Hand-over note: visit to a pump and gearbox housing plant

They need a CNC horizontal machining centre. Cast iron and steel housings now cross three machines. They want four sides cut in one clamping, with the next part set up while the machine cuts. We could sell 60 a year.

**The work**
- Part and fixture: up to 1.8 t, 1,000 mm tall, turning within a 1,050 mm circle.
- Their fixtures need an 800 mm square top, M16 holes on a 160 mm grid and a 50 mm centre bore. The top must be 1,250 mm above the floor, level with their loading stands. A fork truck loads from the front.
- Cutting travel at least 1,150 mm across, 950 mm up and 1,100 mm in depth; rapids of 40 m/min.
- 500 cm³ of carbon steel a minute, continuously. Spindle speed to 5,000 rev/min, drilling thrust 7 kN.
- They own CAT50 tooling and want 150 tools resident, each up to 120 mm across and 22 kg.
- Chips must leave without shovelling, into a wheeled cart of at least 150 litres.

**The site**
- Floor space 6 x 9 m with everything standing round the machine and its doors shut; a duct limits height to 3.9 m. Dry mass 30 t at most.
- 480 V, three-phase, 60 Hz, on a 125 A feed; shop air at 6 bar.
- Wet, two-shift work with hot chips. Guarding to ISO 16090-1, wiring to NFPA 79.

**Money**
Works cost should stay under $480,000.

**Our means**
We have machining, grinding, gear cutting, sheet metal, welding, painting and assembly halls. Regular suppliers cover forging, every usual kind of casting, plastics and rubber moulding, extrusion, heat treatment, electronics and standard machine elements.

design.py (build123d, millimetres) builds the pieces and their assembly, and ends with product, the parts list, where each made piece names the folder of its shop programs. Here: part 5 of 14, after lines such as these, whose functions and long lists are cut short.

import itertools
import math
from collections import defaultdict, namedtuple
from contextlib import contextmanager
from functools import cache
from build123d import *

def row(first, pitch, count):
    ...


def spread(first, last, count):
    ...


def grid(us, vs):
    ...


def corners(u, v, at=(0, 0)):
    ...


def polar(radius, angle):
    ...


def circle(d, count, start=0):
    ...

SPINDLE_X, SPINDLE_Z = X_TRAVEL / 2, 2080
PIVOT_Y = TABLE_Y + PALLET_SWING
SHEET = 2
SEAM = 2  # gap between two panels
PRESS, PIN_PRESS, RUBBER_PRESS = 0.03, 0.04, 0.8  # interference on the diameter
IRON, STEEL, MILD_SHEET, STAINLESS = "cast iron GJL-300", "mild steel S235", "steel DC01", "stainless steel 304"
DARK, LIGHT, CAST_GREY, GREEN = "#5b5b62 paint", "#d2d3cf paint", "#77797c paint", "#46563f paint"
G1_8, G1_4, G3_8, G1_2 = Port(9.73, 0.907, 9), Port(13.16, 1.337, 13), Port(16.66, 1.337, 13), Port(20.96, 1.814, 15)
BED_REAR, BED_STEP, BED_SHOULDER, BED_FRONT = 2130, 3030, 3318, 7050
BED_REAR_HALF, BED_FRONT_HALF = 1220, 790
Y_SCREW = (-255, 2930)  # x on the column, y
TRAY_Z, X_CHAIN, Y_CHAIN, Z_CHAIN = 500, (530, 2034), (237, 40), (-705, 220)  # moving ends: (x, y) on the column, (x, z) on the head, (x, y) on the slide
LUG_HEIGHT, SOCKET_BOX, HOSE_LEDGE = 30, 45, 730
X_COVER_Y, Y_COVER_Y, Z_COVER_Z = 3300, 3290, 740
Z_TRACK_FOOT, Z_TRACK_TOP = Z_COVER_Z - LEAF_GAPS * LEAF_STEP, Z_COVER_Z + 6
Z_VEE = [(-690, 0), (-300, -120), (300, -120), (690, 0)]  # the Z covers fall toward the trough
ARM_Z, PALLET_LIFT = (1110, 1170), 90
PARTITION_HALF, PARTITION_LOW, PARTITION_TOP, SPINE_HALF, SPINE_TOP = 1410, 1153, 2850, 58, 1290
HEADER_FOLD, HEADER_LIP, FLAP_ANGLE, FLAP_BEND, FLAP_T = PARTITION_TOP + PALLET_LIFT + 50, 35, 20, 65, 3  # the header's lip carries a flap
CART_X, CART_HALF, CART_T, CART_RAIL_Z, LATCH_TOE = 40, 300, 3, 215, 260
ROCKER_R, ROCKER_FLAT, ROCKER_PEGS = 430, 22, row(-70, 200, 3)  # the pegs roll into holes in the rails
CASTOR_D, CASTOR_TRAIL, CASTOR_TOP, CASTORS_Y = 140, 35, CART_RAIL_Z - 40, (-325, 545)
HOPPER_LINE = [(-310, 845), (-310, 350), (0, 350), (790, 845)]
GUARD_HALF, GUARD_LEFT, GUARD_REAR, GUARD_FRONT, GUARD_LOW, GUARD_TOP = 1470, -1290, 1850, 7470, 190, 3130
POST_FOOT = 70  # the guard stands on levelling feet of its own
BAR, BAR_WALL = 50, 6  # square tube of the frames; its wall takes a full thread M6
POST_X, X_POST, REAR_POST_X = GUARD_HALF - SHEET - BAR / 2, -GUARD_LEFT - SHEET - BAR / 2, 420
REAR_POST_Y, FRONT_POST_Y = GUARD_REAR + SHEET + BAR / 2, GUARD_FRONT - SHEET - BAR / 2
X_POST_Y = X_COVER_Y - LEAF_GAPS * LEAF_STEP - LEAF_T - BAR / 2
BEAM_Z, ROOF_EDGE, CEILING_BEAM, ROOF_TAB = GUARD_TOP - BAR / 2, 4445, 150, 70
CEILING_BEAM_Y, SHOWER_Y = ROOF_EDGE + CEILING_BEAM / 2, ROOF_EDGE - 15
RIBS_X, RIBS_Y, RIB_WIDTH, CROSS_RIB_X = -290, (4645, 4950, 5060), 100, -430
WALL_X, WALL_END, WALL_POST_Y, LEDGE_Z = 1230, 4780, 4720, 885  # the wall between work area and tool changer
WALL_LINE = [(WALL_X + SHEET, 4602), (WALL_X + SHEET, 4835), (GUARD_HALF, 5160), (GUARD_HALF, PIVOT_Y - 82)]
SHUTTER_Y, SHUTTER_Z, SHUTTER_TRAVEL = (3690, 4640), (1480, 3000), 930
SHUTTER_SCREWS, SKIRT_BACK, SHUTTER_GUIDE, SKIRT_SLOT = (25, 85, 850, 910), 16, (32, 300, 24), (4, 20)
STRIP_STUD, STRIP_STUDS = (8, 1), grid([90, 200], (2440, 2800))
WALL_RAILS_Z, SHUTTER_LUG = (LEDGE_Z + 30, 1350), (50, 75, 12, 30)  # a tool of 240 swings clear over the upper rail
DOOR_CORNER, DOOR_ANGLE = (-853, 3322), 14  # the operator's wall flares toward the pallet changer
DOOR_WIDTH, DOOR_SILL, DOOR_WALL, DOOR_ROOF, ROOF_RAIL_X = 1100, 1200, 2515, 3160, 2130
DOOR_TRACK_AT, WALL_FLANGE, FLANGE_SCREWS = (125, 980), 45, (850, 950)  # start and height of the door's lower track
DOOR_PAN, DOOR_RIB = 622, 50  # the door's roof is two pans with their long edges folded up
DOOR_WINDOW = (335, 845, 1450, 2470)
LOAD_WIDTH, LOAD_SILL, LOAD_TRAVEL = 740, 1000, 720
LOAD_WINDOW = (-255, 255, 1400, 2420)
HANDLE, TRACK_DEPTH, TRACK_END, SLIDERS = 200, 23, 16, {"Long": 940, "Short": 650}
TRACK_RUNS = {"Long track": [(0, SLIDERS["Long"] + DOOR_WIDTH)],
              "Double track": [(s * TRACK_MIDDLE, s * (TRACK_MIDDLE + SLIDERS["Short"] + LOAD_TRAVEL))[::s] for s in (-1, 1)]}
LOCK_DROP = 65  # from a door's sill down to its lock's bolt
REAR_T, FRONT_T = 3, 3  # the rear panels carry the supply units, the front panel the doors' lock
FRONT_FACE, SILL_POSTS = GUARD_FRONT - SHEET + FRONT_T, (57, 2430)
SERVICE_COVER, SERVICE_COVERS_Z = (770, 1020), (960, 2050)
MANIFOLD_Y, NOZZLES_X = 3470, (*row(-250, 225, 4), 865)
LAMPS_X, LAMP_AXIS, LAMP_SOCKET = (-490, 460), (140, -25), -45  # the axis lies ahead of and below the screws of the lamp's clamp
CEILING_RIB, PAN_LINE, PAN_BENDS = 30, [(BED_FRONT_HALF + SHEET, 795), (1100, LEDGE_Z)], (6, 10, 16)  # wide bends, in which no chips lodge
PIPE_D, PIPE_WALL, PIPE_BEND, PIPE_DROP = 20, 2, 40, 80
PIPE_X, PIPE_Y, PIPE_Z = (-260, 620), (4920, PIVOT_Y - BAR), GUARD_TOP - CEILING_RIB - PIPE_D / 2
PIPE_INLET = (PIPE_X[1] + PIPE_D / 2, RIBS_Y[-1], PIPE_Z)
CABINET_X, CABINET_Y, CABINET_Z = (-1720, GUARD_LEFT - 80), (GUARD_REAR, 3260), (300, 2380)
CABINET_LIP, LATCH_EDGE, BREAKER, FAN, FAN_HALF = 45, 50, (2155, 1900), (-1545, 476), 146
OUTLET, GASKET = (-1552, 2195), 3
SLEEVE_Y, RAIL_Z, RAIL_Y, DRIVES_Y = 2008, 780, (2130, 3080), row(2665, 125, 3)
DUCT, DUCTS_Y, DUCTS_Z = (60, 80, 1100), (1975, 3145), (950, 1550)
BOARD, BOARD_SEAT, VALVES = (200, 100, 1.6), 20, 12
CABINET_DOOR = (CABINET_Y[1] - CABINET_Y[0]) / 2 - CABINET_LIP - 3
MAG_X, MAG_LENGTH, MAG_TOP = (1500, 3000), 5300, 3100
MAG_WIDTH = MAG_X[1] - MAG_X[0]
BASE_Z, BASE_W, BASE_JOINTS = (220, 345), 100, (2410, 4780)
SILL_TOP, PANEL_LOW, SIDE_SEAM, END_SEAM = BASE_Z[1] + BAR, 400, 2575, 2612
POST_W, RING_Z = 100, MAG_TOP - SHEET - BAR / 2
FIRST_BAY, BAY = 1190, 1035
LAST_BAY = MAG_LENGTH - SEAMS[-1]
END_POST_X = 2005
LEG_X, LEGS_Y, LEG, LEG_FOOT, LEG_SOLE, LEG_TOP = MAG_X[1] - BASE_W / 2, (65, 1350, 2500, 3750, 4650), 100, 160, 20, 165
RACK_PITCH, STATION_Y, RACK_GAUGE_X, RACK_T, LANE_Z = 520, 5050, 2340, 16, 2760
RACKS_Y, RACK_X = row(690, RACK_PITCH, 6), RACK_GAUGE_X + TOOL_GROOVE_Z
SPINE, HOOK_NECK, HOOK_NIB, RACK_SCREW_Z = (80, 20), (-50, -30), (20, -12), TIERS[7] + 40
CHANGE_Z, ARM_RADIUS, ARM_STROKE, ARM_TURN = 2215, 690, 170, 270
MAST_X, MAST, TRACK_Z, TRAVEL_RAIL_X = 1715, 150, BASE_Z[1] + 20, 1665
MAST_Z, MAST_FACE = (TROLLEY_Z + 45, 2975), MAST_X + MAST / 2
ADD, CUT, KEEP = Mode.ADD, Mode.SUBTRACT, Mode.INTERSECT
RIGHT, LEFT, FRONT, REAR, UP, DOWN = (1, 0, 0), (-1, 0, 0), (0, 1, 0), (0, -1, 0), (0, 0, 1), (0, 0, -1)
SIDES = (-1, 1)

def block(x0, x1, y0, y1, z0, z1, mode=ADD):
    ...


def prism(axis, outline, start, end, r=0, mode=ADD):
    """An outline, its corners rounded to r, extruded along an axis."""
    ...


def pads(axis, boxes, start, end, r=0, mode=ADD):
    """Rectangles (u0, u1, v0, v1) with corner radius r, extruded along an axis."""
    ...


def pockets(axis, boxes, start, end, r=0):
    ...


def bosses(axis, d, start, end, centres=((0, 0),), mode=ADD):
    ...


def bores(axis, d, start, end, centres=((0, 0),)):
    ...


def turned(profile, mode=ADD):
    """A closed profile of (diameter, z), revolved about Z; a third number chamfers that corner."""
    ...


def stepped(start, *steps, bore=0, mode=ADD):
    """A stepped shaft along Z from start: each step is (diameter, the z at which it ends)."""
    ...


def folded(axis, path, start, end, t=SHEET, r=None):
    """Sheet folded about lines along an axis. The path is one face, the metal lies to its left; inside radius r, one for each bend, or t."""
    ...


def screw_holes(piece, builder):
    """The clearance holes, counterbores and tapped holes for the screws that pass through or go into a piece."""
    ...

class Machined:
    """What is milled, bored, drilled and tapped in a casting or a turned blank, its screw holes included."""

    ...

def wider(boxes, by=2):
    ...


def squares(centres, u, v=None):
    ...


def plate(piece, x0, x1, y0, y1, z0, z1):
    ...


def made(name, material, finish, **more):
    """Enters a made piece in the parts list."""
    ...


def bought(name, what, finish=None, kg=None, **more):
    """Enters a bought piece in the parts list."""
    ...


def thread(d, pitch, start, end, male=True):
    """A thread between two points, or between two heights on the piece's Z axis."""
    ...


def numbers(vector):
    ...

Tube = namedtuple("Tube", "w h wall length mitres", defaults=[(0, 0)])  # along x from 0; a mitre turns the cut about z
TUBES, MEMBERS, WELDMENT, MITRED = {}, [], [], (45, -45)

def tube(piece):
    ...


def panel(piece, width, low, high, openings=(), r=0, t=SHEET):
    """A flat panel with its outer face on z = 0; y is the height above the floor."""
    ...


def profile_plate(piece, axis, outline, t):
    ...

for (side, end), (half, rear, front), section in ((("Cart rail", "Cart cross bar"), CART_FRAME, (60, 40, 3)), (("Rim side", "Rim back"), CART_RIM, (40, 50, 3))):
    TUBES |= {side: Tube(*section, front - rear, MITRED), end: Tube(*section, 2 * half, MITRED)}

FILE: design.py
@made("Rocker", STEEL, GREEN)
def make_rocker():
    centre, heel = CART_RAIL_Z + ROCKER_R - ROCKER_FLAT, math.acos(1 - ROCKER_FLAT / ROCKER_R)
    rolled = math.degrees(heel + ROCKER_PEGS[-1] / ROCKER_R - math.sin(heel))
    with BuildPart() as part:
        bosses("X", 2 * ROCKER_R, 0, 6, [(0, centre)])
        prism("X", [(-135, CART_RAIL_Z), (ROCKER_R + 10, CART_RAIL_Z), (ROCKER_R + 10, 660), (-180, 420), (-180, 330)], 0, 6, mode=KEEP)
        with BuildSketch(Plane.YZ):
            with Locations(*grid(ROCKER_PEGS[:-1], [CART_RAIL_Z]), Pos(0, centre) * Rot(0, 0, rolled) * Pos(0, -ROCKER_R)):
                Polygon((-4, 2), (-4, -3), (-3, -10), (3, -10), (4, -3), (4, 2), align=None)
        extrude(amount=6)
    return part.part


@made("Hopper rest", STEEL, "#62655a paint")
def make_hopper_rest():
    with BuildPart() as part:
        folded("X", [(-270, HOPPER_LINE[1][1]), (-370, HOPPER_LINE[1][1]), (-370, CART_RAIL_Z)], -215, 215, 5)
        pockets("Y", [(-104, -80, LATCH_TOE - 26, LATCH_TOE + 1)], -370, -365, 3)  # for the latch's hook
    return part.part


@made("Hopper rib", STEEL, GREEN)
def make_hopper_rib():
    return profile_plate("Hopper rib", "X", [(0, 360), (0, 790), (-12, 790), (-12, 500), (-75, 460), (-75, 360)], 8)


@made("Latch lever", STEEL, "#8b8d86 paint")
def make_latch_lever():
    """Its weight and the hopper's pull keep its hook in the rest's window; pushed toward the hopper, it lets go."""
    hook = [(-90, LATCH_TOE - 20), (-62, LATCH_TOE - 20), (-48, LATCH_TOE - 5), (-48, LATCH_TOE), (-61, LATCH_TOE), (-68, 385)]
    outline = [(-24, 625), (-42, 635), (-135, 440), (-110, 385), *hook, (-25, 385), (-25, 420), (-90, 420), (-102, 445)]
    return profile_plate("Latch lever", "X", outline, 8)


@made("Tow bracket", STEEL, "black paint")
def make_tow_bracket():
    with BuildPart() as part:
        folded("X", [(-480, CART_RAIL_Z + 55), (-480, CART_RAIL_Z), (-380, CART_RAIL_Z)], -230, 170, 5)
        pockets("Y", [(-120, 60, CART_RAIL_Z + 22, CART_RAIL_Z + 44)], -480, -475, 8)
    return part.part


CASTOR = "weld-on swivel castor 140, cast iron wheel, 400 kg"
CASTOR_AXLE = [(-CASTOR_TRAIL, CASTOR_D / 2)]


@bought("Castor", CASTOR, "#3a3c37 paint", 0.5, material=STEEL)
def make_castor():
    """The top plate with its king pin."""
    with BuildPart() as part:
        block(-30, 30, -45, 45, CASTOR_TOP - 6, CASTOR_TOP)
        stepped(CASTOR_TOP - 26, (30, CASTOR_TOP - 22), (20, CASTOR_TOP - 10), (60, CASTOR_TOP - 6))
    return part.part


@bought("Castor fork", CASTOR, "#3a3c37 paint", 1.1, material=STEEL)
def make_castor_fork():
    (y, z), crown = CASTOR_AXLE[0], (CASTOR_TOP - 21.95, CASTOR_TOP - 10.02)
    with BuildPart() as part:
        pads("Z", [(-29, 29, -36, 30)], *crown)
        for s in SIDES:
            prism("X", [(y - 16, z - 16), (y + 14, z - 16), (30, crown[0]), (-36, crown[0])], s * 23, s * 29)
        bosses("X", 16, -33, 33, CASTOR_AXLE)
        bores("Z", 20.06, *crown)
    return part.part


@bought("Castor wheel", CASTOR, "#2c2d30 paint", 2.4, material="cast iron")
def make_castor_wheel():
    with BuildPart() as part:
        bosses("X", CASTOR_D, -21, 21, CASTOR_AXLE)
        fillet(part.edges().filter_by(GeomType.CIRCLE), 6)
        for s in SIDES:
            bores("X", CASTOR_D - 38, s * 8, s * 21, CASTOR_AXLE)
        bosses("X", 34, -22.8, 22.8, CASTOR_AXLE)
        bores("X", 16.06, -23, 23, CASTOR_AXLE)
    return part.part


# ---------------------------------------------------------------- Splash guard

DOOR_PLACE = Pos(*DOOR_CORNER, 0) * Rot(0, 0, DOOR_ANGLE)


def by_door(x, y):
    """A point given across and along the operator's wall, in the machine's plan."""
    return numbers((DOOR_PLACE * Pos(x, y, 0)).position)[:2]


def door_wall_x(y, inward=0):
    slant = math.radians(DOOR_ANGLE)
    return DOOR_CORNER[0] + inward / math.cos(slant) - (y - DOOR_CORNER[1]) * math.tan(slant)


def bar_tube(length, mitres=(0, 0)):
    return Tube(BAR, BAR, BAR_WALL, length, mitres)


TUBES |= {
    "Guard post": bar_tube(GUARD_TOP - BAR - POST_FOOT), "Sill post": bar_tube(DOOR_TRACK_AT[1] - BAR / 2 - POST_FOOT),
    "Door post": bar_tube(BEAM_Z - BAR - DOOR_TRACK_AT[1]), "Rear beam": bar_tube(X_POST + POST_X + BAR), "Long beam": bar_tube(2498),
    "Short beam": bar_tube(X_POST_Y - REAR_POST_Y - BAR), "Cross beam": bar_tube(2 * POST_X - BAR), "Station beam": bar_tube(FRONT_POST_Y - PIVOT_Y + BAR),
    "Ceiling beam": Tube(CEILING_BEAM, BAR, 5, round(POST_X - BAR / 2 - door_wall_x(CEILING_BEAM_Y, BAR + 3)), (-DOOR_ANGLE, 0)),
    "Ceiling rib": Tube(RIB_WIDTH, CEILING_RIB, 2, PIVOT_Y - BAR / 2 - 5 - ROOF_EDGE - CEILING_BEAM),
    "Wash manifold": Tube(30, 30, 8, 1380), "Manifold arm": Tube(30, 30, 3, MANIFOLD_Y - 15 - X_POST_Y - BAR / 2),
    "Cabinet stay": Tube(50, 80, 8, CABINET_Z[1] - CABINET_Z[0]), "Cable sleeve": Tube(200, 100, 4, GUARD_LEFT - CABINET_X[1])}


@made("Guard post", STEEL, LIGHT)
def make_guard_post():
    return tube("Guard post")


@bought("Post foot", "levelling foot M20, 20 up or down, with lock nut and plug-in end for square tube 50 x 6, 15 kN", "zinc steel", 0.7)
def make_post_foot():
    with BuildPart() as part:
        turned([(0, 0), (BAR, 0), (BAR, 8), (30, 14), (20, 14), (20, POST_FOOT), (0, POST_FOOT)])
        prism("Z", circle(34, 6), POST_FOOT - 16, POST_FOOT - 6)
        pads("Z", squares([(0, 0)], BAR / 2), POST_FOOT - 6, POST_FOOT, 1.5 * BAR_WALL)
        pads("Z", squares([(0, 0)], BAR / 2 - BAR_WALL + PRESS / 2), POST_FOOT, POST_FOOT + 40, BAR_WALL)
    return part.part


@made("Sill post", STEEL, LIGHT)
def make_sill_post():
    return tube("Sill post")


@made("Door post", STEEL, LIGHT)
def make_door_post():
    return tube("Door post")


@made("Rear beam", STEEL, LIGHT)
def make_rear_beam():
    return tube("Rear beam")


@made("Long beam", STEEL, LIGHT)
def make_long_beam():
    return tube("Long beam")


@made("Short beam", STEEL, LIGHT)
def make_short_beam():
    return tube("Short beam")


@made("Cross beam", STEEL, LIGHT)
def make_cross_beam():
    return tube("Cross beam")


@made("Station beam", STEEL, LIGHT)
def make_station_beam():
    return tube("Station beam")


@made("Ceiling beam", STEEL, LIGHT)
def make_ceiling_beam():
    return tube("Ceiling beam")


@made("Ceiling rib", STEEL, LIGHT)
def make_ceiling_rib():
    return tube("Ceiling rib")


@made("Wash manifold", STEEL, LIGHT)
def make_wash_manifold():
    """Square bar with a blind bore, which is fed from its right end."""
    half, length = TUBES["Wash manifold"].w / 2, TUBES["Wash manifold"].length
    with BuildPart() as part:
        block(0, length, -half, half, -half, half)
        with Machined("Wash manifold", part) as cut:
            cut.port(G3_8, (length, 0, 0), (12, 0, 0), 14)
    return part.part


@made("Manifold arm", STEEL, LIGHT)
def make_manifold_arm():
    return tube("Manifold arm")


@made("Cabinet stay", STEEL, DARK)
def make_cabinet_stay():
    return tube("Cabinet stay")


@made("Cable sleeve", STEEL, DARK)
def make_cable_sleeve():
    return tube("Cable sleeve")


@made("Cable tray", STEEL, LIGHT)
def make_cable_tray():
    """The X chain and the cables lie on its floor, the hoses on its ledge"""
    rear, front = REAR_POST_Y + BAR / 2 + 3, BED_REAR - 5
    with BuildPart() as part:
        folded("X", [(front, TRAY_Z - 50), (front, TRAY_Z), (rear, TRAY_Z), (rear, HOSE_LEDGE), (rear + 55, HOSE_LEDGE)], -X_POST - 20, POST_X + 20, 3)
        screw_holes("Cable tray", part)
    return part.part


SLEEVE_MOUTH = (SLEEVE_Y - 96, SLEEVE_Y + 96, TRAY_Z - 6, TRAY_Z + 86)


def chip_pan(side, trim):
    """Leads chips and coolant from the wall over the track onto the Z covers' slope; trim is what the wall cuts off, in plan."""
    low, high = PAN_LINE
    rise = side * (high[1] - low[1]) / (high[0] - low[0])
    slope = Plane((side * low[0], 0, low[1]), (1, 0, rise), (-rise, 0, 1))
    with BuildPart() as part:
        folded("Y", [(Z_VEE[-1][0] - 5, Z_TRACK_TOP), (low[0], Z_TRACK_TOP), low, high, (GUARD_HALF, LEDGE_Z)], BED_SHOULDER + 2, PIVOT_Y - BAR / 2 - 4, r=PAN_BENDS)
        if side < 0:
            mirror(about=Plane.YZ, mode=Mode.REPLACE)
        prism("Z", trim, 600, 900, mode=CUT)
        with BuildSketch(slope):
            Polygon(*[((x - side * low[0]) * math.hypot(1, rise), y) for x, y in trim], align=None)
        extrude(amount=2 * SHEET, both=True, mode=CUT)
        screw_holes("Right chip pan" if side > 0 else "Left chip pan", part)
    return part.part

@made("Right chip pan", STAINLESS, "stainless steel")
def make_right_chip_pan():
    return chip_pan(1, [(WALL_X - 1, X_COVER_Y), *[(x - 3, y) for x, y in WALL_LINE[1:3]], (GUARD_HALF - 3, PIVOT_Y), (1600, PIVOT_Y), (1600, X_COVER_Y)])


PAN_END_PLACE = Pos(PAN_LINE[0][0], X_COVER_Y + 70, PAN_LINE[0][1] + 48) * Rot(0, -12, 0)


@made("Pan end", STAINLESS, "stainless steel")
def make_pan_end():
    """Keeps the chips on the ledge away from the X covers. Its x runs along the top, which rises toward the wall."""
    (x, z), knee = PAN_LINE
    foot = [(PAN_END_PLACE.inverse() * Pos(u, 0, v)).position for u, v in ((x + 3, z + 3), (knee[0] - 0.3, LEDGE_Z + SHEET), (WALL_X - 32, LEDGE_Z + SHEET))]
    start, end = foot[0].X, foot[-1].X
    with BuildPart() as part:
        folded("X", [(-50, 0), (0, 0), (0, -20)], start, end)
        prism("Y", [(start, -20), *[(point.X, point.Z) for point in foot], (end, -20)], 0, SHEET)
    return part.part


@made("Shower pipe", STEEL, CAST_GREY)
def make_shower_pipe():
    """A hairpin under the roof; both ends turn down and wash the pallet before it is changed."""
    near, far = [[(x, PIPE_Y[0], PIPE_Z - PIPE_DROP), (x, PIPE_Y[0], PIPE_Z), (x, PIPE_Y[1], PIPE_Z)] for x in PIPE_X]
    with BuildPart() as part:
        with BuildLine():
            FilletPolyline(*far, *near[::-1], radius=PIPE_BEND)
        with BuildSketch(Plane(far[0])):
            Circle(PIPE_D / 2)
            Circle(PIPE_D / 2 - PIPE_WALL, mode=CUT)
        sweep()
        with Machined("Shower pipe", part) as cut:
            cut.hole("tap", G1_8.d, PIPE_INLET, (PIPE_X[1], *PIPE_INLET[1:]), G1_8.pitch)
    return part.part


@made("Left chip pan", STAINLESS, "stainless steel")
def make_left_chip_pan():
    near, far = [s - BAR / 2 - 5 for s in SILL_POSTS]
    edge = [(1, -50), (1, near), (BAR + 2, near), (BAR + 2, near + 70), (1, near + 70), (1, far), (BAR + 2, far), (BAR + 2, 2700), (-800, 2700), (-800, -50)]
    return chip_pan(-1, [by_door(x, y) for x, y in edge])


STATION_FALL, STATION_LOW, STATION_GAP = 5.6, 905, (200, PIVOT_Y + 1010)


@made("Station pan", MILD_SHEET, LIGHT)
def make_station_pan():
    """One of two that fall from the side panels and meet in front of the pallet changer, over the conveyor's tail."""
    (x, y), rear, front = STATION_GAP, PIVOT_Y + BAR / 2 + 2, FRONT_POST_Y - BAR / 2 - 2
    width = round((GUARD_HALF - SHEET) / math.cos(math.radians(STATION_FALL)) - 0.1, 1)
    with BuildPart() as part:
        prism("Z", [(x, rear), (width, rear), (width, front), (0.1, front), (0.1, y), (x, y)], -SHEET / 2, SHEET / 2)
    return part.part


REAR_LEFT_WIDTH = -GUARD_LEFT - REAR_POST_X - SEAM / 2


@made("Rear left panel", MILD_SHEET, DARK)
def make_rear_left_panel():
    w, h = SERVICE_COVER
    return panel("Rear left panel", REAR_LEFT_WIDTH, GUARD_LOW, GUARD_TOP, [(85, 15 + w, z + 35, z + h - 35) for z in SERVICE_COVERS_Z], 20, REAR_T)


@made("Service cover", MILD_SHEET, DARK)
def make_service_cover():
    return panel("Service cover", SERVICE_COVER[0], 0, SERVICE_COVER[1])


@made("Rear right panel", MILD_SHEET, DARK)
def make_rear_right_panel():
    conveyor = (0, 2 * REAR_POST_X, GUARD_LOW, 410)
    return panel("Rear right panel", MAG_X[0] + REAR_POST_X - 6, GUARD_LOW, GUARD_TOP, [conveyor], t=REAR_T)


@made("Rear side panel", MILD_SHEET, LIGHT)
def make_rear_side_panel():
    with BuildPart() as part:
        folded("Z", [DOOR_CORNER, (GUARD_LEFT, DOOR_CORNER[1]), (GUARD_LEFT, GUARD_REAR + SHEET)], GUARD_LOW, GUARD_TOP)
        pockets("X", wider([SLEEVE_MOUTH]), GUARD_LEFT, GUARD_LEFT + SHEET, 4)
        screw_holes("Rear side panel", part)
    return part.part


@made("Operator wall", MILD_SHEET, LIGHT)
def make_operator_wall():
    """The doorway's sill is folded inward, and the rear edge into a flange that is bolted to the rear guard."""
    jamb, (reach, back) = DOOR_WALL - DOOR_WIDTH, polar(WALL_FLANGE, DOOR_ANGLE)
    with BuildPart() as part:
        block(0, jamb, GUARD_LOW, GUARD_TOP, -SHEET, 0)
        folded("Y", [(jamb, -SHEET), (DOOR_WALL, -SHEET), (DOOR_WALL - back, reach - SHEET)], GUARD_LOW, DOOR_TRACK_AT[1], r=3)
        folded("X", [(DOOR_SILL, -BAR), (DOOR_SILL, 0), (DOOR_TRACK_AT[1], 0)], jamb, DOOR_WALL - 10, r=3)
        block(jamb, jamb + 3, DOOR_SILL - 8, DOOR_SILL, -BAR, 0, CUT)
        screw_holes("Operator wall", part)
    return part.part


@made("Station side panel", MILD_SHEET, LIGHT)
def make_station_side_panel():
    return panel("Station side panel", 1698, GUARD_LOW, GUARD_TOP, [(849 + LOAD_WINDOW[0], 849 + LOAD_WINDOW[1], *LOAD_WINDOW[2:])], 50)


@made("Front panel", MILD_SHEET, DARK)
def make_front_panel():
    doorway = (GUARD_HALF - LOAD_WIDTH, GUARD_HALF + LOAD_WIDTH, LOAD_SILL, GUARD_TOP - BAR)
    return panel("Front panel", 2 * GUARD_HALF, GUARD_LOW, GUARD_TOP, [doorway], 20, FRONT_T)


@made("Wall strip", MILD_SHEET, LIGHT)
def make_wall_strip():
    """Steps out beside the X covers as a wiper post."""
    with BuildPart() as part:
        folded("Y", [(0, -SHEET), (275, -SHEET), (275, 28), (385, 28)], LEDGE_Z + 3, GUARD_TOP - 2, r=3)
        with Machined("Wall strip", part):
            bosses("Z", STRIP_STUD[0], 0, STRIP_STUD[1], STRIP_STUDS)
            bores("Z", STRIP_STUD[0], -SHEET, STRIP_STUD[1] - SHEET, STRIP_STUDS)
    return part.part


@made("Flared wall", MILD_SHEET, LIGHT)
def make_flared_wall():
    knee, flare = Vector(WALL_LINE[1]), (Vector(WALL_LINE[2]) - Vector(WALL_LINE[1])).normalized()
    with BuildPart() as part:
        folded("Z", WALL_LINE, GUARD_LOW, GUARD_TOP - BAR - 1, r=6)
        notch = [(WALL_X - 10, WALL_LINE[0][1]), (WALL_X + 80, WALL_LINE[0][1]), *[knee + flare * 95 + flare.rotate(Axis.Z, 90 * s) * 20 for s in SIDES],
                 (WALL_X - 10, knee.Y)]
        prism("Z", notch, GUARD_TOP - 2 * BAR - 2, GUARD_TOP, mode=CUT)
        screw_holes("Flared wall", part)
    return part.part


@made("Bulkhead", MILD_SHEET, LIGHT)
def make_bulkhead():
    outline = [(203, 755), (GUARD_HALF - 4, 755), (GUARD_HALF - 4, PARTITION_LOW - 3), (455, PARTITION_LOW - 3), (455, ARM_Z[0] - 5), (203, ARM_Z[0] - 5)]
    with BuildPart() as part:
        prism("Y", outline, -SHEET / 2, SHEET / 2)
        screw_holes("Bulkhead", part)
    return part.part


@made("Header panel", MILD_SHEET, LIGHT)
def make_header_panel():
    half, (drop, back) = POST_X - BAR / 2 - 2, polar(HEADER_LIP, FLAP_ANGLE)
    with BuildPart() as part:
        folded("X", [(GUARD_TOP, 0), (HEADER_FOLD, 0), (HEADER_FOLD - drop, -back)], 0, 2 * half)
        pockets("Z", [(half + WALL_X, half + WALL_X + BAR + 4, GUARD_TOP - 2 * BAR - 2, GUARD_TOP)], -SHEET, 0)
        screw_holes("Header panel", part)
    return part.part


@made("Rear roof", MILD_SHEET, DARK)
def make_rear_roof():
    slot = (Y_SCREW[0] - SPINDLE_X - 125 - GUARD_LEFT, Y_SCREW[0] + SPINDLE_X + 125 - GUARD_LEFT, Y_SCREW[1] - 150, Y_SCREW[1] + 105)
    width = GUARD_HALF - GUARD_LEFT
    tab = (width - ROOF_TAB - 12, width + BAR, X_POST_Y - BAR / 2 - 12, X_POST_Y + 2 * BAR)
    return panel("Rear roof", width, GUARD_REAR, X_POST_Y + BAR / 2, [slot, tab], 30)


@made("Front roof", MILD_SHEET, LIGHT)
def make_front_roof():
    back, edge, front = X_POST_Y + BAR / 2 + SEAM, ROOF_EDGE, PIVOT_Y + BAR / 2
    outline = [(GUARD_HALF, back), (GUARD_HALF, front), (-GUARD_HALF, front), by_door(0, DOOR_WALL), (door_wall_x(edge), edge),
               (door_wall_x(edge, ROOF_RAIL_X), edge), (door_wall_x(back, ROOF_RAIL_X), back)]
    with BuildPart() as part:
        prism("Z", outline, -SHEET, 0)
        block(GUARD_HALF - ROOF_TAB, GUARD_HALF, X_POST_Y - BAR / 2, back, -SHEET, 0)  # bolted to the rear guard
        screw_holes("Front roof", part)
    return part.part


@made("Roof rail", STEEL, LIGHT)
def make_roof_rail():
    with BuildPart() as part:
        folded("Y", [(50, 3400), (0, 3400), (0, GUARD_TOP + SHEET), (50, GUARD_TOP + SHEET)], -565, 1600, 3)
        screw_holes("Roof rail", part)
    return part.part


def pane(window):
    """Polycarbonate, 20 larger all round than its opening, about its middle."""
    w, h = (window[1] - window[0]) / 2 + 20, (window[3] - window[2]) / 2 + 20
    with BuildPart() as part:
        pads("Z", [(-w, w, -h, h)], -6, 0, 60)
    return part.part


def sliding_leaf(piece, x0, x1, sill, high, window, apron=None):
    """A door leaf with its upright edges folded back between the tracks, and holes for the guard lock's bolt."""
    with BuildPart() as part:
        folded("Y", [(x1, -16), (x1, 0), (x0, 0), (x0, -16)], sill + 15, high - 70)
        block(x0 + 2 * SHEET, x1 - 2 * SHEET, sill - LOCK_DROP - 12, high, -SHEET, 0)
        if apron:
            block(*apron, -SHEET, 0)
        pockets("Z", [window], -SHEET, 0, 50)
        bores("Z", 10, -SHEET, 0, grid((x0 + 20, x1 - 20), [sill - LOCK_DROP]))
        screw_holes(piece, part)
    return part.part


@made("Operator door", MILD_SHEET, LIGHT)
def make_operator_door():
    return sliding_leaf("Operator door", 0, 1180, DOOR_SILL, DOOR_ROOF, DOOR_WINDOW, (2 * SHEET, 1090, DOOR_TRACK_AT[1] - 30, DOOR_SILL))


@made("Door roof", MILD_SHEET, LIGHT)
def make_door_roof():
    near, far, slant = -2 * SHEET - TRACK_DEPTH, ROOF_RAIL_X - TRACK_DEPTH, math.radians(DOOR_ANGLE)
    width, top, lean, fold = DOOR_PAN * math.cos(slant), DOOR_ROOF + DOOR_RIB, math.tan(slant), SHEET + 3
    with BuildPart(mode=Mode.PRIVATE) as pan:
        block(-200, 2300, fold, width - fold, DOOR_ROOF, DOOR_ROOF + SHEET)
        for path in ([(0, top), (0, DOOR_ROOF), (20, DOOR_ROOF)], [(width - 20, DOOR_ROOF), (width, DOOR_ROOF), (width, top)]):
            folded("X", path, *[x / math.cos(slant) - path[1][0] * lean for x in (near + 15, far - 20)], r=3)
    with BuildPart() as part:
        add(pan.part, rotation=(0, 0, -DOOR_ANGLE))
        block(near, far - fold, -600, 700, DOOR_ROOF, top, KEEP)
        folded("Y", [(far - 20, DOOR_ROOF), (far, DOOR_ROOF), (far, DOOR_ROOF + 65)], 15 - far * lean, DOOR_PAN - 15 - far * lean, r=3)
        screw_holes("Door roof", part)
    return part.part


@made("Loading door", MILD_SHEET, LIGHT)
def make_loading_door():
    return sliding_leaf("Loading door", -375, 375, LOAD_SILL, GUARD_TOP, LOAD_WINDOW)


@made("Shutter", STAINLESS, "stainless steel")
def make_shutter():
    width = SHUTTER_Y[1] - SHUTTER_Y[0]
    with BuildPart() as part:
        folded("Y", [(width, -16), (width, 0), (0, 0), (0, -16)], *SHUTTER_Z)
        pads("Z", [(x - 45, x + 45, SHUTTER_Z[1], SHUTTER_Z[1] + 75) for x in (55, width - 70)], -SHEET, 0)
        bores("Z", 5, -SHEET, 0, grid(spread(60, width - 60, 6), (SHUTTER_Z[0] + 15, SHUTTER_Z[0] + 60)))  # plug welds to the skirt
        screw_holes("Shutter", part)
    return part.part


@made("Shutter skirt", STAINLESS, "#d2d3cf steel")
def make_shutter_skirt():
    """The shutter's lower leaf, set back toward the wall; it drips onto the ledge."""
    edge, width = SHUTTER_Z[0], SHUTTER_Y[1] - SHUTTER_Y[0]
    with BuildPart() as part:
        folded("X", [(edge + 75, -SHEET), (edge - 4, -SHEET), (edge - 18, -SKIRT_BACK), (LEDGE_Z + 8, -SKIRT_BACK)], 30, width - 5)
    return part.part


@made("Shutter guide", "acetal (POM)", "#d2d3cf plastic")
def make_shutter_guide():
    """Stands on the ledge; the skirt's lower edge, at x = 0, stays in its slot over the whole travel."""
    width, length, height = SHUTTER_GUIDE
    with BuildPart() as part:
        block(5.5 - width, 5.5, -length / 2, length / 2, 0, height)
        block(-SKIRT_SLOT[0] / 2, SKIRT_SLOT[0] / 2, -length / 2, length / 2, height - SKIRT_SLOT[1], height, CUT)
        screw_holes("Shutter guide", part)
    return part.part


@made("Shutter lug", STAINLESS, "stainless steel")
def make_shutter_lug():
    leg, foot, t, width = SHUTTER_LUG
    with BuildPart() as part:
        pads("Y", [(0, leg, 0, t), (0, t, 0, foot)], -width / 2, width / 2)
        with Machined("Shutter lug", part) as cut:
            cut.holes_at("tap", "Z", 12, 0, t, [(35, 0)], 1.25)
    return part.part


@made("Shutter cover", MILD_SHEET, LIGHT)
def make_shutter_cover():
    """Wraps the shutter's cylinder, rod and track; its top is cut away for the ceiling beam and for the cylinder's lines."""
    face, top, low = WALL_X - 100, GUARD_TOP - BAR + SHEET, SHUTTER_Z[1] - 15
    with BuildPart() as part:
        folded("Y", [(WALL_X + 42, top), (face, top), (face, low), (WALL_X - TRACK_DEPTH - 5, low)], SHUTTER_Y[0] + 8, PIVOT_Y - BAR / 2 - 5, r=3)
        block(face, WALL_X + BAR, ROOF_EDGE - 5, ROOF_EDGE + CEILING_BEAM + 5, top - 8, top, CUT)
        pockets("Z", [(face + 20, face + 65, 4800, 4930)], top - SHEET, top, 10)
        screw_holes("Shutter cover", part)
    return part.part


SHUTTER_CYLINDER = "air cylinder ISO 15552, 40 x 930, cushioned, with valve 24 V and two sensors"


@bought("Shutter cylinder", SHUTTER_CYLINDER, "aluminium", 3.4)
def make_shutter_cylinder():
    with BuildPart() as part:
        pads("Z", [(-27, 27, -27, 27)], 0, SHUTTER_TRAVEL + 105, 6)
        stepped(35, (40, SHUTTER_TRAVEL + 65), (16.1, SHUTTER_TRAVEL + 105), mode=CUT)
        screw_holes("Shutter cylinder", part)
    return part.part


@bought("Shutter cylinder rod", SHUTTER_CYLINDER, "chrome", threads=[thread(12, 1.25, 2 * SHUTTER_TRAVEL + 165, 2 * SHUTTER_TRAVEL + 189)])
def make_shutter_cylinder_rod():
    with BuildPart() as part:
        stepped(SHUTTER_TRAVEL + 35, (39.9, SHUTTER_TRAVEL + 65), (16, 2 * SHUTTER_TRAVEL + 165), (12, 2 * SHUTTER_TRAVEL + 189))
    return part.part


DOOR_TRACK = "roller door track 43 x 21 with end stops and slider"


def door_track(piece):
    runs = TRACK_RUNS[piece]
    with BuildPart() as part:
        block(runs[0][0] - TRACK_END, runs[-1][1] + TRACK_END, -21.5, 21.5, 0, 21)
        for run in runs:
            pockets("X", [(-10, 10, 3, 8), (-17, 17, 8, 18), (-12, 12, 18, 21)], *run)
        screw_holes(piece, part)
    return part.part


def door_slider(piece, length):
    with BuildPart() as part:
        pads("X", [(-16.95, 16.95, 8.05, 17.95), (-11, 11, 17.95, TRACK_DEPTH)], 0, length)
        screw_holes(piece, part)
    return part.part


@bought("Long track", DOOR_TRACK, "zinc steel")
def make_long_track():
    return door_track("Long track")


@bought("Long slider", DOOR_TRACK, "zinc steel")
def make_long_slider():
    return door_slider("Long slider", SLIDERS["Long"])


@bought("Double track", DOOR_TRACK, "zinc steel")
def make_double_track():
    return door_track("Double track")


@bought("Short slider", DOOR_TRACK, "zinc steel")
def make_short_slider():
    return door_slider("Short slider", SLIDERS["Short"])


@bought("Pull handle", "bow handle 200, tapped M6", "chrome")
def make_pull_handle():
    half, height = HANDLE / 2, 38
    with BuildPart() as part:
        with BuildLine(Plane.YZ) as bow:
            FilletPolyline((-half, 0), (-half, height), (half, height), (half, 0), radius=20)
        with BuildSketch(Plane.XY):
            with Locations((0, -half)):
                Circle(8)
        sweep(path=bow.line)
        screw_holes("Pull handle", part)
    return part.part


@bought("Guard switch", "guard locking switch with a slot, two solenoid bolts and escape release, two channels, 24 V", "black plastic", 0.4)
def make_guard_switch():
    """The bolts cross the slot at y = 0."""
    with BuildPart() as part:
        pads("Z", [(-35, 35, -110, 10)], 0, 30, 3)
        block(-35, 35, -14, 10, 21, 27, CUT)
        screw_holes("Guard switch", part)
    return part.part


@made("Door tongue", MILD_SHEET, DARK)
def make_door_tongue():
    with BuildPart() as part:
        folded("Y", [(-38, 49), (-38, 24), (-5, 24)], -12, 28)
        bores("Z", 10, 24, 24 + SHEET, [(-22, 0)])
    return part.part


HINGE, HINGE_SWING, KNUCKLES = "weld-on continuous hinge 1600 x 60 with a stop at 95 degrees", 95, spread(-750, 750, 7)


@bought("Hinge leaf", HINGE, DARK, material=STEEL)
def make_hinge_leaf():
    with BuildPart() as part:
        block(2, 30, -800, 800, 0, 4)
        bosses("Y", 14, -800, 800, [(0, 7)])
        pockets("Z", [(-8, 8, y - 20, y + 20) for y in KNUCKLES], 0, 15)
        bosses("Y", 7, -800, 800, [(0, 7)])
        with Locations(Pos(0, 0, 7) * Rot(0, HINGE_SWING - 90, 0)):
            block(-3, 14, -15, 15, 8, 15)
            block(8, 14, -15, 15, -3, 8)
    return part.part


@bought("Hinge knuckle", HINGE, DARK, material=STEEL)
def make_hinge_knuckle():
    with BuildPart() as part:
        block(-30, -8, -800, 800, 0, 4)
        for y in KNUCKLES:
            block(-8, -2, y - 19.95, y + 19.95, 0, 4)
            bosses("Y", 14, y - 19.95, y + 19.95, [(0, 7)])
        bores("Y", 7.05, -800, 800, [(0, 7)])
    return part.part


COOLANT_HOSE = "segmented coolant hose G1/8 with flare nozzle"
HOSES = {"Wash hose": (30, 130, 30), "Shower hose": (30, 38, 165)}  # straight, bend radius, bend angle


def segment_hose(piece):
    straight, radius, angle = HOSES[piece]
    links = [Pos(radius, 0, straight) * Rot(0, a, 0) * Pos(-radius, 0, 0) for a in spread(0, angle, 6)]
    with BuildPart() as part:
        stepped(-8, (G1_8.d, 0), (20, 10), (15, straight))
        with Locations(*links[:-1]):
            Cylinder(10.5, 8)
        with Locations(links[-1] * Pos(0, 0, 5)):
            Cylinder(10, 14)
        for d, flare, mode in ((15, [(-8, 12), (8, 12), (19, 42), (-19, 42)], ADD), (6, [(-2, -1), (2, -1), (17, 42), (-17, 42)], CUT)):
            with BuildSketch(Plane.XY.offset(straight)):
                Circle(d / 2)
            revolve(axis=Axis((radius, 0, straight), FRONT), revolution_arc=angle, mode=mode)
            with BuildSketch(links[-1] * Rot(90, 0, 0)):
                Polygon(*flare, align=None)
            extrude(amount=d / 3, both=True, mode=mode)
        bores("Z", 6, -8, straight)
    return part.part


@bought("Wash hose", COOLANT_HOSE, "#41648c plastic", 0.045, threads=[thread(*G1_8[:2], -8, 0)])
def make_wash_hose():
    return segment_hose("Wash hose")


@bought("Shower hose", COOLANT_HOSE, "#41648c plastic", 0.045, threads=[thread(*G1_8[:2], -8, 0)])
def make_shower_hose():
    return segment_hose("Shower hose")


@bought("Work lamp", "LED machine lamp 24 V 24 W, IP67, with swivel clamp", "aluminium", 1.2)
def make_work_lamp():
    y, z = LAMP_AXIS
    body = [(y + u, z + v) for u, v in ((-22, 14), (-22, -12), (-15, -24), (15, -24), (27, -4), (27, 14))]
    with BuildPart() as part:
        prism("X", body, -175, 175, 2)
        pads("X", [(y + u, y + u + 3, z + 12, z + 22) for u in row(-19, 10, 5)], -175, 175)  # cooling ribs
        for s in SIDES:
            pads("X", [(y - 24, y + 29, z - 26, z + 23)], s * 175, s * 190, 12)  # end cap
            pads("Z", [(s * 40, s * 170, y - 14, y + 14)], z - 27, z - 22, 12)  # bezel
            pockets("Z", [(s * 44, s * 166, y - 10, y + 10)], z - 27, z - 23, 9)  # lens
            bosses("X", 7, s * 190, s * 192, corners(14, 13, (y + 2, z - 1)))
        bosses("X", 84, -25, 25, [LAMP_AXIS])  # swivel drum, its flange and its clamp screws
        bosses("X", 98, -25, -19, [LAMP_AXIS])
        bosses("X", 9, -30, -25, [(y + u, z + v) for u, v in circle(76, 6, 30)])
        pads("Z", [(-18, 18, -22, 24)], 0, 3, 5)  # foot, with a fork to the drum
        for s in SIDES:
            prism("X", [(-16, 0), (70, 0), (y - 35, z), (y, z + 38), (-16, 16)], s * 14, s * 18)
        bosses("X", 10, -22, 22, [(80, 6)])
        screw_holes("Work lamp", part)
    return part.part


# ---------------------------------------------------------------- Electrical cabinet, pendant and supply units

@made("Cabinet shell", MILD_SHEET, DARK)
def make_cabinet_shell():
    (x0, x1), (y0, y1) = CABINET_X, CABINET_Y
    with BuildPart() as part:
        folded("Z", [(x0, y0 + CABINET_LIP), (x0, y0), (x1, y0), (x1, y1), (x0, y1), (x0, y1 - CABINET_LIP)], CABINET_Z[0] + SHEET, CABINET_Z[1] - SHEET)
        pockets("X", wider([SLEEVE_MOUTH]), x1 - SHEET, x1, 4)
        pockets("Y", squares([FAN, OUTLET], FAN_HALF), y1 - SHEET, y1, 2)
        screw_holes("Cabinet shell", part)
    return part.part


GLANDS = grid([-1530], (CABINET_Y[0] + 90, CABINET_Y[1] - 150))


@made("Cabinet end", MILD_SHEET, DARK)
def make_cabinet_end():
    with BuildPart() as part:
        pads("Z", [(*CABINET_X, *CABINET_Y)], 0, SHEET, 2 * SHEET)
        bores("Z", 50.5, 0, SHEET, GLANDS)
        screw_holes("Cabinet end", part)
    return part.part


@bought("Cable gland", "cable gland with locking clip, for a 50 mm hole", "light grey plastic")
def make_cable_gland():
    with BuildPart() as part:
        prism("Z", circle(68, 6), 0, 10)
        stepped(-12, (50.5, 10), (56, 40))
        bores("Z", 32, -12, 40)
    return part.part


MULLION_T = 15


@made("Cabinet mullion", STEEL, DARK)
def make_cabinet_mullion():
    return plate("Cabinet mullion", 0, MULLION_T, -30, 30, CABINET_Z[0] + SHEET, CABINET_Z[1] - SHEET)


@bought("Cabinet seal", "self-adhesive EPDM sponge strip, cut and joined to a frame", "black rubber", 0.7, material="EPDM foam")
def make_cabinet_seal():
    """Behind the edges of both doors, which press it by 0.3; z = 0 is the cabinet's mid height."""
    high, wide, face = (CABINET_Z[1] - CABINET_Z[0]) / 2 - SHEET, CABINET_DOOR + 3, SHEET - 0.3
    with BuildPart() as part:
        pads("X", [(-20, 20, -high, high), *[(s * (wide - 14), s * wide, -high, high) for s in SIDES]], face, SHEET + GASKET)
        pads("X", [(s * (wide - 14), s * (wide + 25), -high, high) for s in SIDES], SHEET, 14)
        pads("X", [(-wide, wide, s * (high - 20), s * high) for s in SIDES], face, 26)
        pockets("X", [(-30, 30, -high, high)], SHEET + GASKET, 26)
        pockets("X", [(u * 41, u * (wide - 24), v * (high - 6), v * (high - SHEET)) for u, v in corners(1, 1)], face, 18.5)  # for the doors' flanges
    return part.part


LATCH_SLOT = (-11, 41, -11, 11)  # the cam goes through, and the latch is pushed to the slot's end


def cabinet_door(piece):
    half = (CABINET_Z[1] - CABINET_Z[0]) / 2 - 2 * SHEET
    with BuildPart() as part:
        folded("X", [(half, -18), (half, 0), (-half, 0), (-half, -18)], 40 - CABINET_DOOR, -25)
        block(-CABINET_DOOR - 1.5, -1.5, 2 * SHEET - half, half - 2 * SHEET, -SHEET, 0)
        pockets("Z", [(*[LATCH_EDGE - CABINET_DOOR + x for x in LATCH_SLOT[:2]], *LATCH_SLOT[2:])], -SHEET, 0, 5)
        screw_holes(piece, part)
    return part.part


@made("Cabinet door", MILD_SHEET, DARK)
def make_cabinet_door():
    return cabinet_door("Cabinet door")


@made("Breaker door", MILD_SHEET, DARK)
def make_breaker_door():
    return cabinet_door("Breaker door")


CAM_LATCH = "die-cast cam latch 22 mm for a double-bit key, with friction seal and clip"


@bought("Latch housing", CAM_LATCH, "black paint")
def make_latch_housing():
    with BuildPart() as part:
        pads("Z", wider([LATCH_SLOT], 4), 0, 4, 8)
        pads("Z", squares([(0, 0)], 10.9), -SHEET - GASKET - MULLION_T, 0, 5)
        bores("Z", 12.1, -SHEET - GASKET - MULLION_T, 4)
    return part.part


@bought("Latch cam", CAM_LATCH, "zinc steel")
def make_latch_cam():
    back = -SHEET - GASKET - MULLION_T - 0.05
    with BuildPart() as part:
        stepped(back, (12, 4.05), (26, 10))
        stepped(5, (16, 10), bore=5, mode=CUT)
        block(-1, 1, -8, 8, 5, 8)
        pads("Z", [(-40, 10, -10, 10)], back - 4, back, 5)
    return part.part


@bought("Breaker handle", "lockable door coupling handle, 22 mm mount with clip", "#c0281e plastic", 0.2)
def make_breaker_handle():
    with BuildPart() as part:
        pads("Z", [(-38, 38, -38, 38)], 0, 10, 6)
        stepped(-25, (22.3, 0), (56, 24))
        pads("Z", [(-9, 9, -30, 60)], 24, 44, 5)
        bores("Z", 17, -25, -5)
    return part.part


@bought("Filter fan", "snap-in filter fan 323 x 323 with mat, IP54, reversible, 24 V 70 W, 550 m3/h", "#5b5b62 plastic", 3.4)
def make_filter_fan():
    half, depth = FAN_HALF + 15.5, 118
    with BuildPart() as part:
        pads("Z", squares([(0, 0)], FAN_HALF), -depth, 0, 2)
        pads("Z", squares([(0, 0)], half), 0, 8, 6)
        pads("Z", [(-FAN_HALF - 0.6, FAN_HALF + 0.6, -15, 15)], -SHEET - 4, -SHEET)
        pockets("Z", squares([(0, 0)], FAN_HALF - 1.5), 2 - depth, 0)
        pockets("Z", [(-135, 135, y, y + 8) for y in row(-134, 13, 21)], -depth, 8)
    return part.part


PLATE_X = CABINET_X[1] - 30


@made("Mounting plate", "galvanised steel DX51D", "zinc steel")
def make_mounting_plate():
    back, y0, y1 = CABINET_X[1] - SHEET, CABINET_Y[0] + 70, CABINET_Y[1] - 70
    with BuildPart() as part:
        folded("Z", [(back, y1), (PLATE_X, y1), (PLATE_X, y0), (back, y0)], RAIL_Z - 120, CABINET_Z[1] - 60, 3)
        screw_holes("Mounting plate", part)
    return part.part


@made("Cable shelf", STEEL, DARK)
def make_cable_shelf():
    with BuildPart() as part:
        folded("Y", [(-1520, TRAY_Z), (-1690, TRAY_Z), (-1690, CABINET_Z[0] + SHEET)], 2100, 2950, 3)
        screw_holes("Cable shelf", part)
    return part.part


@bought("Wiring duct", "self-adhesive slotted wiring duct 60 x 80 with lid, 1100 long", "grey plastic", 0.7)
def make_wiring_duct():
    half, depth, length = DUCT[0] / 2, *DUCT[1:]
    with BuildPart() as part:
        block(0, length, -half, half, 0, depth)
        block(0, length, 2 - half, half - 2, 2, depth - 2, CUT)
        pockets("Y", [(x - 22, x + 22, 8, depth - 6) for x in row(25, 50, length // 50)], -half, half)
    return part.part


@bought("Top hat rail", "DIN rail TS 35 x 7.5, EN 60715", "zinc steel")
def make_top_hat_rail():
    half = (RAIL_Y[1] - RAIL_Y[0]) / 2
    with BuildPart() as part:
        pads("X", [(-13.5, 13.5, 0, 7.5), (-17.5, 17.5, 6.5, 7.5)], -half, half)
        block(-half, half, -12.5, 12.5, 1, 7.5, CUT)
        screw_holes("Top hat rail", part)
    return part.part


RAIL_UNITS = {"Starter bank": (45, 170, 130, 8), "Safety relay": (45, 100, 115, 1), "Terminal row": (6.2, 70, 65, 40)}


def rail_units(piece):
    """A row of like units whose feet hook behind the rail's edges (TS 35)."""
    pitch, height, depth, count = RAIL_UNITS[piece]
    half = count * pitch / 2
    with BuildPart() as part:
        pads("X", [(-height / 2, height / 2, 7.5, 0.7 * depth), *[(s * 17.5, s * 19, 3, 7.5) for s in SIDES], *[(s * 16.9, s * 19, 3, 6.5) for s in SIDES]],
             -half, half)
        pads("Z", [(x + 0.5, x + pitch - 0.5, -height / 4, height / 4) for x in row(-half, pitch, count)], 0.7 * depth, depth)
    return part.part


@bought("Starter bank", "seven motor starters 480 V with overload trip and a 6 A control breaker, on one busbar comb, for DIN rail", "light grey plastic", 5.5)
def make_starter_bank():
    return rail_units("Starter bank")


@bought("Safety relay", "safety relay 24 V for stop buttons and guard switches, two channels, for DIN rail", "#e0b81e plastic", 0.35)
def make_safety_relay():
    return rail_units("Safety relay")


@bought("Terminal row", "row of forty spring terminals with fuses and earth terminals, for DIN rail", "grey plastic", 0.6)
def make_terminal_row():
    return rail_units("Terminal row")


@bought("Board carrier", "open circuit board carrier 100 x 200 with snap edges, for DIN rail", "green plastic", 0.15)
def make_board_carrier():
    half, edge, top = BOARD[0] / 2, BOARD[1] / 2, BOARD_SEAT + BOARD[2]
    side = [(17.5, 19, 3, 7.5), (16.9, 19, 3, 6.5), (edge, edge + 1.5, 7.5, top + 1.5), (edge - 1.5, edge, BOARD_SEAT - 1.5, BOARD_SEAT),
            (edge - 0.6, edge, top, top + 1.5)]
    with BuildPart() as part:
        pads("X", [(-edge, edge, 7.5, 10), *[(s * a, s * b, low, high) for s in SIDES for a, b, low, high in side]], -half - 2, half + 2)
        pads("Z", [(s * half, s * (half + 2), 5 - edge, edge - 5) for s in SIDES], 10, top)
    return part.part


@made("Valve board", "FR4", "green")
def make_valve_board():
    """Switches the hydraulic valves' solenoids, which take more current than the control unit's outputs give"""
    with BuildPart() as part:
        pads("Z", squares([(0, 0)], BOARD[0] / 2, BOARD[1] / 2), 0, BOARD[2])
    return part.part


def appliance(piece):
    """A cased unit with a fixing strap above and below."""
    w, h, depth = APPLIANCES[piece]
    with BuildPart() as part:
        block(-w / 2 + 5, w / 2 - 5, -h / 2 - 20, h / 2 + 20, 0, 3)
        pads("Z", [(-w / 2, w / 2, -h / 2, h / 2)], 0, depth, 4)
        pockets("Z", [(-0.35 * w, 0.35 * w, y, y + 0.02 * h) for y in row(0.1 * h, 0.05 * h, 6)], depth - 3, depth)
        screw_holes(piece, part)
    return part.part


APPLIANCES = {"Main breaker": (105, 165, 90), "Line contactor": (90, 140, 140), "Earth block": (80, 60, 50),
              "Supply module": (200, 420, 270), "Spindle drive": (200, 420, 270), "Servo drive": (100, 420, 270),
              "Control unit": (260, 380, 180), "Control supply": (125, 130, 130), "Oil cooler": (700, 880, 380), "Lubrication pump": (200, 300, 160),
              "Air unit": (260, 240, 110)}


@bought("Main breaker", "moulded case main breaker 480 V 100 A with door coupling shaft", "dark grey plastic", 1.6)
def make_main_breaker():
    with BuildPart() as part:
        add(appliance("Main breaker"))
        block(-4, 4, -4, 4, 0, PLATE_X - CABINET_X[0] - 10)
    return part.part


@bought("Line contactor", "contactor 480 V 115 A with mirror contacts, coil 24 V", "light grey plastic", 2.8)
def make_line_contactor():
    return appliance("Line contactor")


@bought("Earth block", "earth terminal block 50 mm2, bonded through its foot", "brass", 0.4)
def make_earth_block():
    return appliance("Earth block")


@bought("Supply module", "regenerative drive supply module 480 V 55 kW", "dark grey paint", 18)
def make_supply_module():
    return appliance("Supply module")


@bought("Spindle drive", "spindle drive 480 V 30 kW with safe torque off", "dark grey paint", 16)
def make_spindle_drive():
    return appliance("Spindle drive")


@bought("Servo drive", "two-axis servo drive 480 V with safe torque off", "dark grey paint", 8)
def make_servo_drive():
    return appliance("Servo drive")


@bought("Control unit", "CNC control unit with PLC and safety logic, 24 V", "light grey paint", 9)
def make_control_unit():
    return appliance("Control unit")


@bought("Control supply", "power supply 24 V 20 A", "aluminium", 1.5)
def make_control_supply():
    return appliance("Control supply")


@bought("Oil cooler", "spindle oil cooler 480 V, 5 kW cooling", LIGHT, 110)
def make_oil_cooler():
    return appliance("Oil cooler")


@bought("Lubrication pump", "oil-air and way lubrication pump 24 V with 4 l tank, level switch and 19 metering valves", LIGHT, 6)
def make_lubrication_pump():
    return appliance("Lubrication pump")


@bought("Air unit", "air unit G1/2: lockable dump valve, filter, regulator 5 bar, pressure switch and blast valve 24 V", "aluminium", 4)
def make_air_unit():
    return appliance("Air unit")


@bought("Hydraulic unit", "hydraulic power unit 70 bar, 30 l/min, 480 V 3.7 kW, tank 60 l, with relief valve, accumulator and valve block", DARK, 130)
def make_hydraulic_unit():
    with BuildPart() as part:
        pads("Z", [(x - 25, x + 25, -220, 220) for x in (-250, 250)], 0, 80)
        pads("Z", [(-300, 300, -220, 220)], 80, 400, 15)
        block(-290, 290, -210, 210, 90, 385, CUT)
        bosses("Z", 220, 400, 800, [(-140, 0)])
        bosses("Z", 115, 400, 720, [(190, 120)])
        block(50, 270, -170, -40, 400, 620)
        for s in SIDES:
            block(s * 270, s * 330, 180, 290, 390, 396)
            block(s * 270, s * 330, 286, 290, 390, 465)
        screw_holes("Hydraulic unit", part)
    return part.part


PENDANT = (500, 720, 90)
PENDANT_SET = "CNC operator panel with 15 inch display, keys, emergency stop and friction swivel, 24 V"


@bought("Pendant swivel", PENDANT_SET, DARK, 3)
def make_pendant_swivel():
    high = PENDANT[1] / 2
    with BuildPart() as part:
        block(-35, 35, -high - 70, high + 70, 0, 9)
        for s in SIDES:
            block(-25, 25, s * high, s * (high + 25), 9, 85)
        bosses("Y", 20, -high, high, [(0, 60)])
        screw_holes("Pendant swivel", part)
    return part.part


@bought("Pendant", PENDANT_SET, "#2e2f33 paint", 18)
def make_pendant():
    w, high, face = PENDANT[0], PENDANT[1] / 2 - 0.05, 10 + PENDANT[2]
    with BuildPart() as part:
        bosses("Y", 60, -high, high, [(0, 60)])
        pads("Z", [(28, 28 + w, -high, high)], 10, face, 15)
        bores("Y", 20.05, -high, high, [(0, 60)])
        pockets("Z", [(110, 440, 60, 310)], face - 3, face, 3)
        pads("Z", [(x, x + 26, y, y + 26) for x, y in grid(row(80, 40, 10), row(-170, 45, 4))], face, face + 3)
        bosses("Z", 40, face, face + 25, grid((110, 270, 440), [-270]))
    return part.part


# ---------------------------------------------------------------- Tool magazine: frame and panels

def base_tube(length, mitres=(0, 0)):
    return Tube(BASE_W, BASE_Z[1] - BASE_Z[0], 5, length, mitres)


def post_tube(length):
    return Tube(POST_W, BAR, BAR_WALL, length)


RAIL_BEAM_X, RACK_BEAM_X = 1690, RACK_X + (RACK_T + SPINE[0]) / 2
TUBES |= {
    "Base end": base_tube(MAG_WIDTH - BASE_W, MITRED), "Base inner side": base_tube(MAG_LENGTH - BASE_W, MITRED),
    "Base rear side": base_tube(BASE_JOINTS[0] - BASE_W / 2, (45, 0)), "Base middle side": base_tube(BASE_JOINTS[1] - BASE_JOINTS[0]),
    "Base front side": base_tube(MAG_LENGTH - BASE_W / 2 - BASE_JOINTS[1], (0, -45)), "Base runner": base_tube(MAG_LENGTH - 2 * BASE_W),
    "Base inner tie": base_tube(RACK_BEAM_X - RAIL_BEAM_X - BASE_W), "Base outer tie": base_tube(LEG_X - RACK_BEAM_X - BASE_W),
    "Bed tie": base_tube(MAG_X[0] - BED_FRONT_HALF - 15),
    **dict.fromkeys(("Sill end", "Ring end"), bar_tube(MAG_WIDTH - 2 * SHEET - BAR, MITRED)),
    **dict.fromkeys(("Sill side", "Ring side"), bar_tube(MAG_LENGTH - 2 * SHEET - BAR, MITRED)),
    "Roof tie": bar_tube(MAG_WIDTH - 2 * SHEET - 2 * BAR),
    "Magazine post": post_tube(RING_Z - BAR / 2 - SILL_TOP),
    "Tool door post": post_tube(SIDE_SEAM - POST_W / 2 - SILL_TOP),
    "First bay rail": post_tube(FIRST_BAY - SHEET - 1.5 * POST_W), "Bay rail": post_tube(BAY - POST_W), "Last bay rail": post_tube(LAST_BAY - SHEET - 1.5 * POST_W),
    "End rail": post_tube(MAG_X[1] - SHEET - BAR - END_POST_X - POST_W / 2),
    "Drain spout": Tube(100, 50, 6, BASE_Z[1] - 10),
    "Changer stand": Tube(100, 150, 6, CHANGE_Z - 360 - BASE_Z[1]), "Mast": Tube(MAST, MAST, 10, MAST_Z[1] - MAST_Z[0])}


@made("Base end", STEEL, DARK)
def make_base_end():
    return tube("Base end")


@made("Base inner side", STEEL, DARK)
def make_base_inner_side():
    return tube("Base inner side")


@made("Base rear side", STEEL, DARK)
def make_base_rear_side():
    return tube("Base rear side")


@made("Base middle side", STEEL, DARK)
def make_base_middle_side():
    return tube("Base middle side")


@made("Base front side", STEEL, DARK)
def make_base_front_side():
    return tube("Base front side")

@made("Base runner", STEEL, DARK)
def make_base_runner():
    return tube("Base runner")
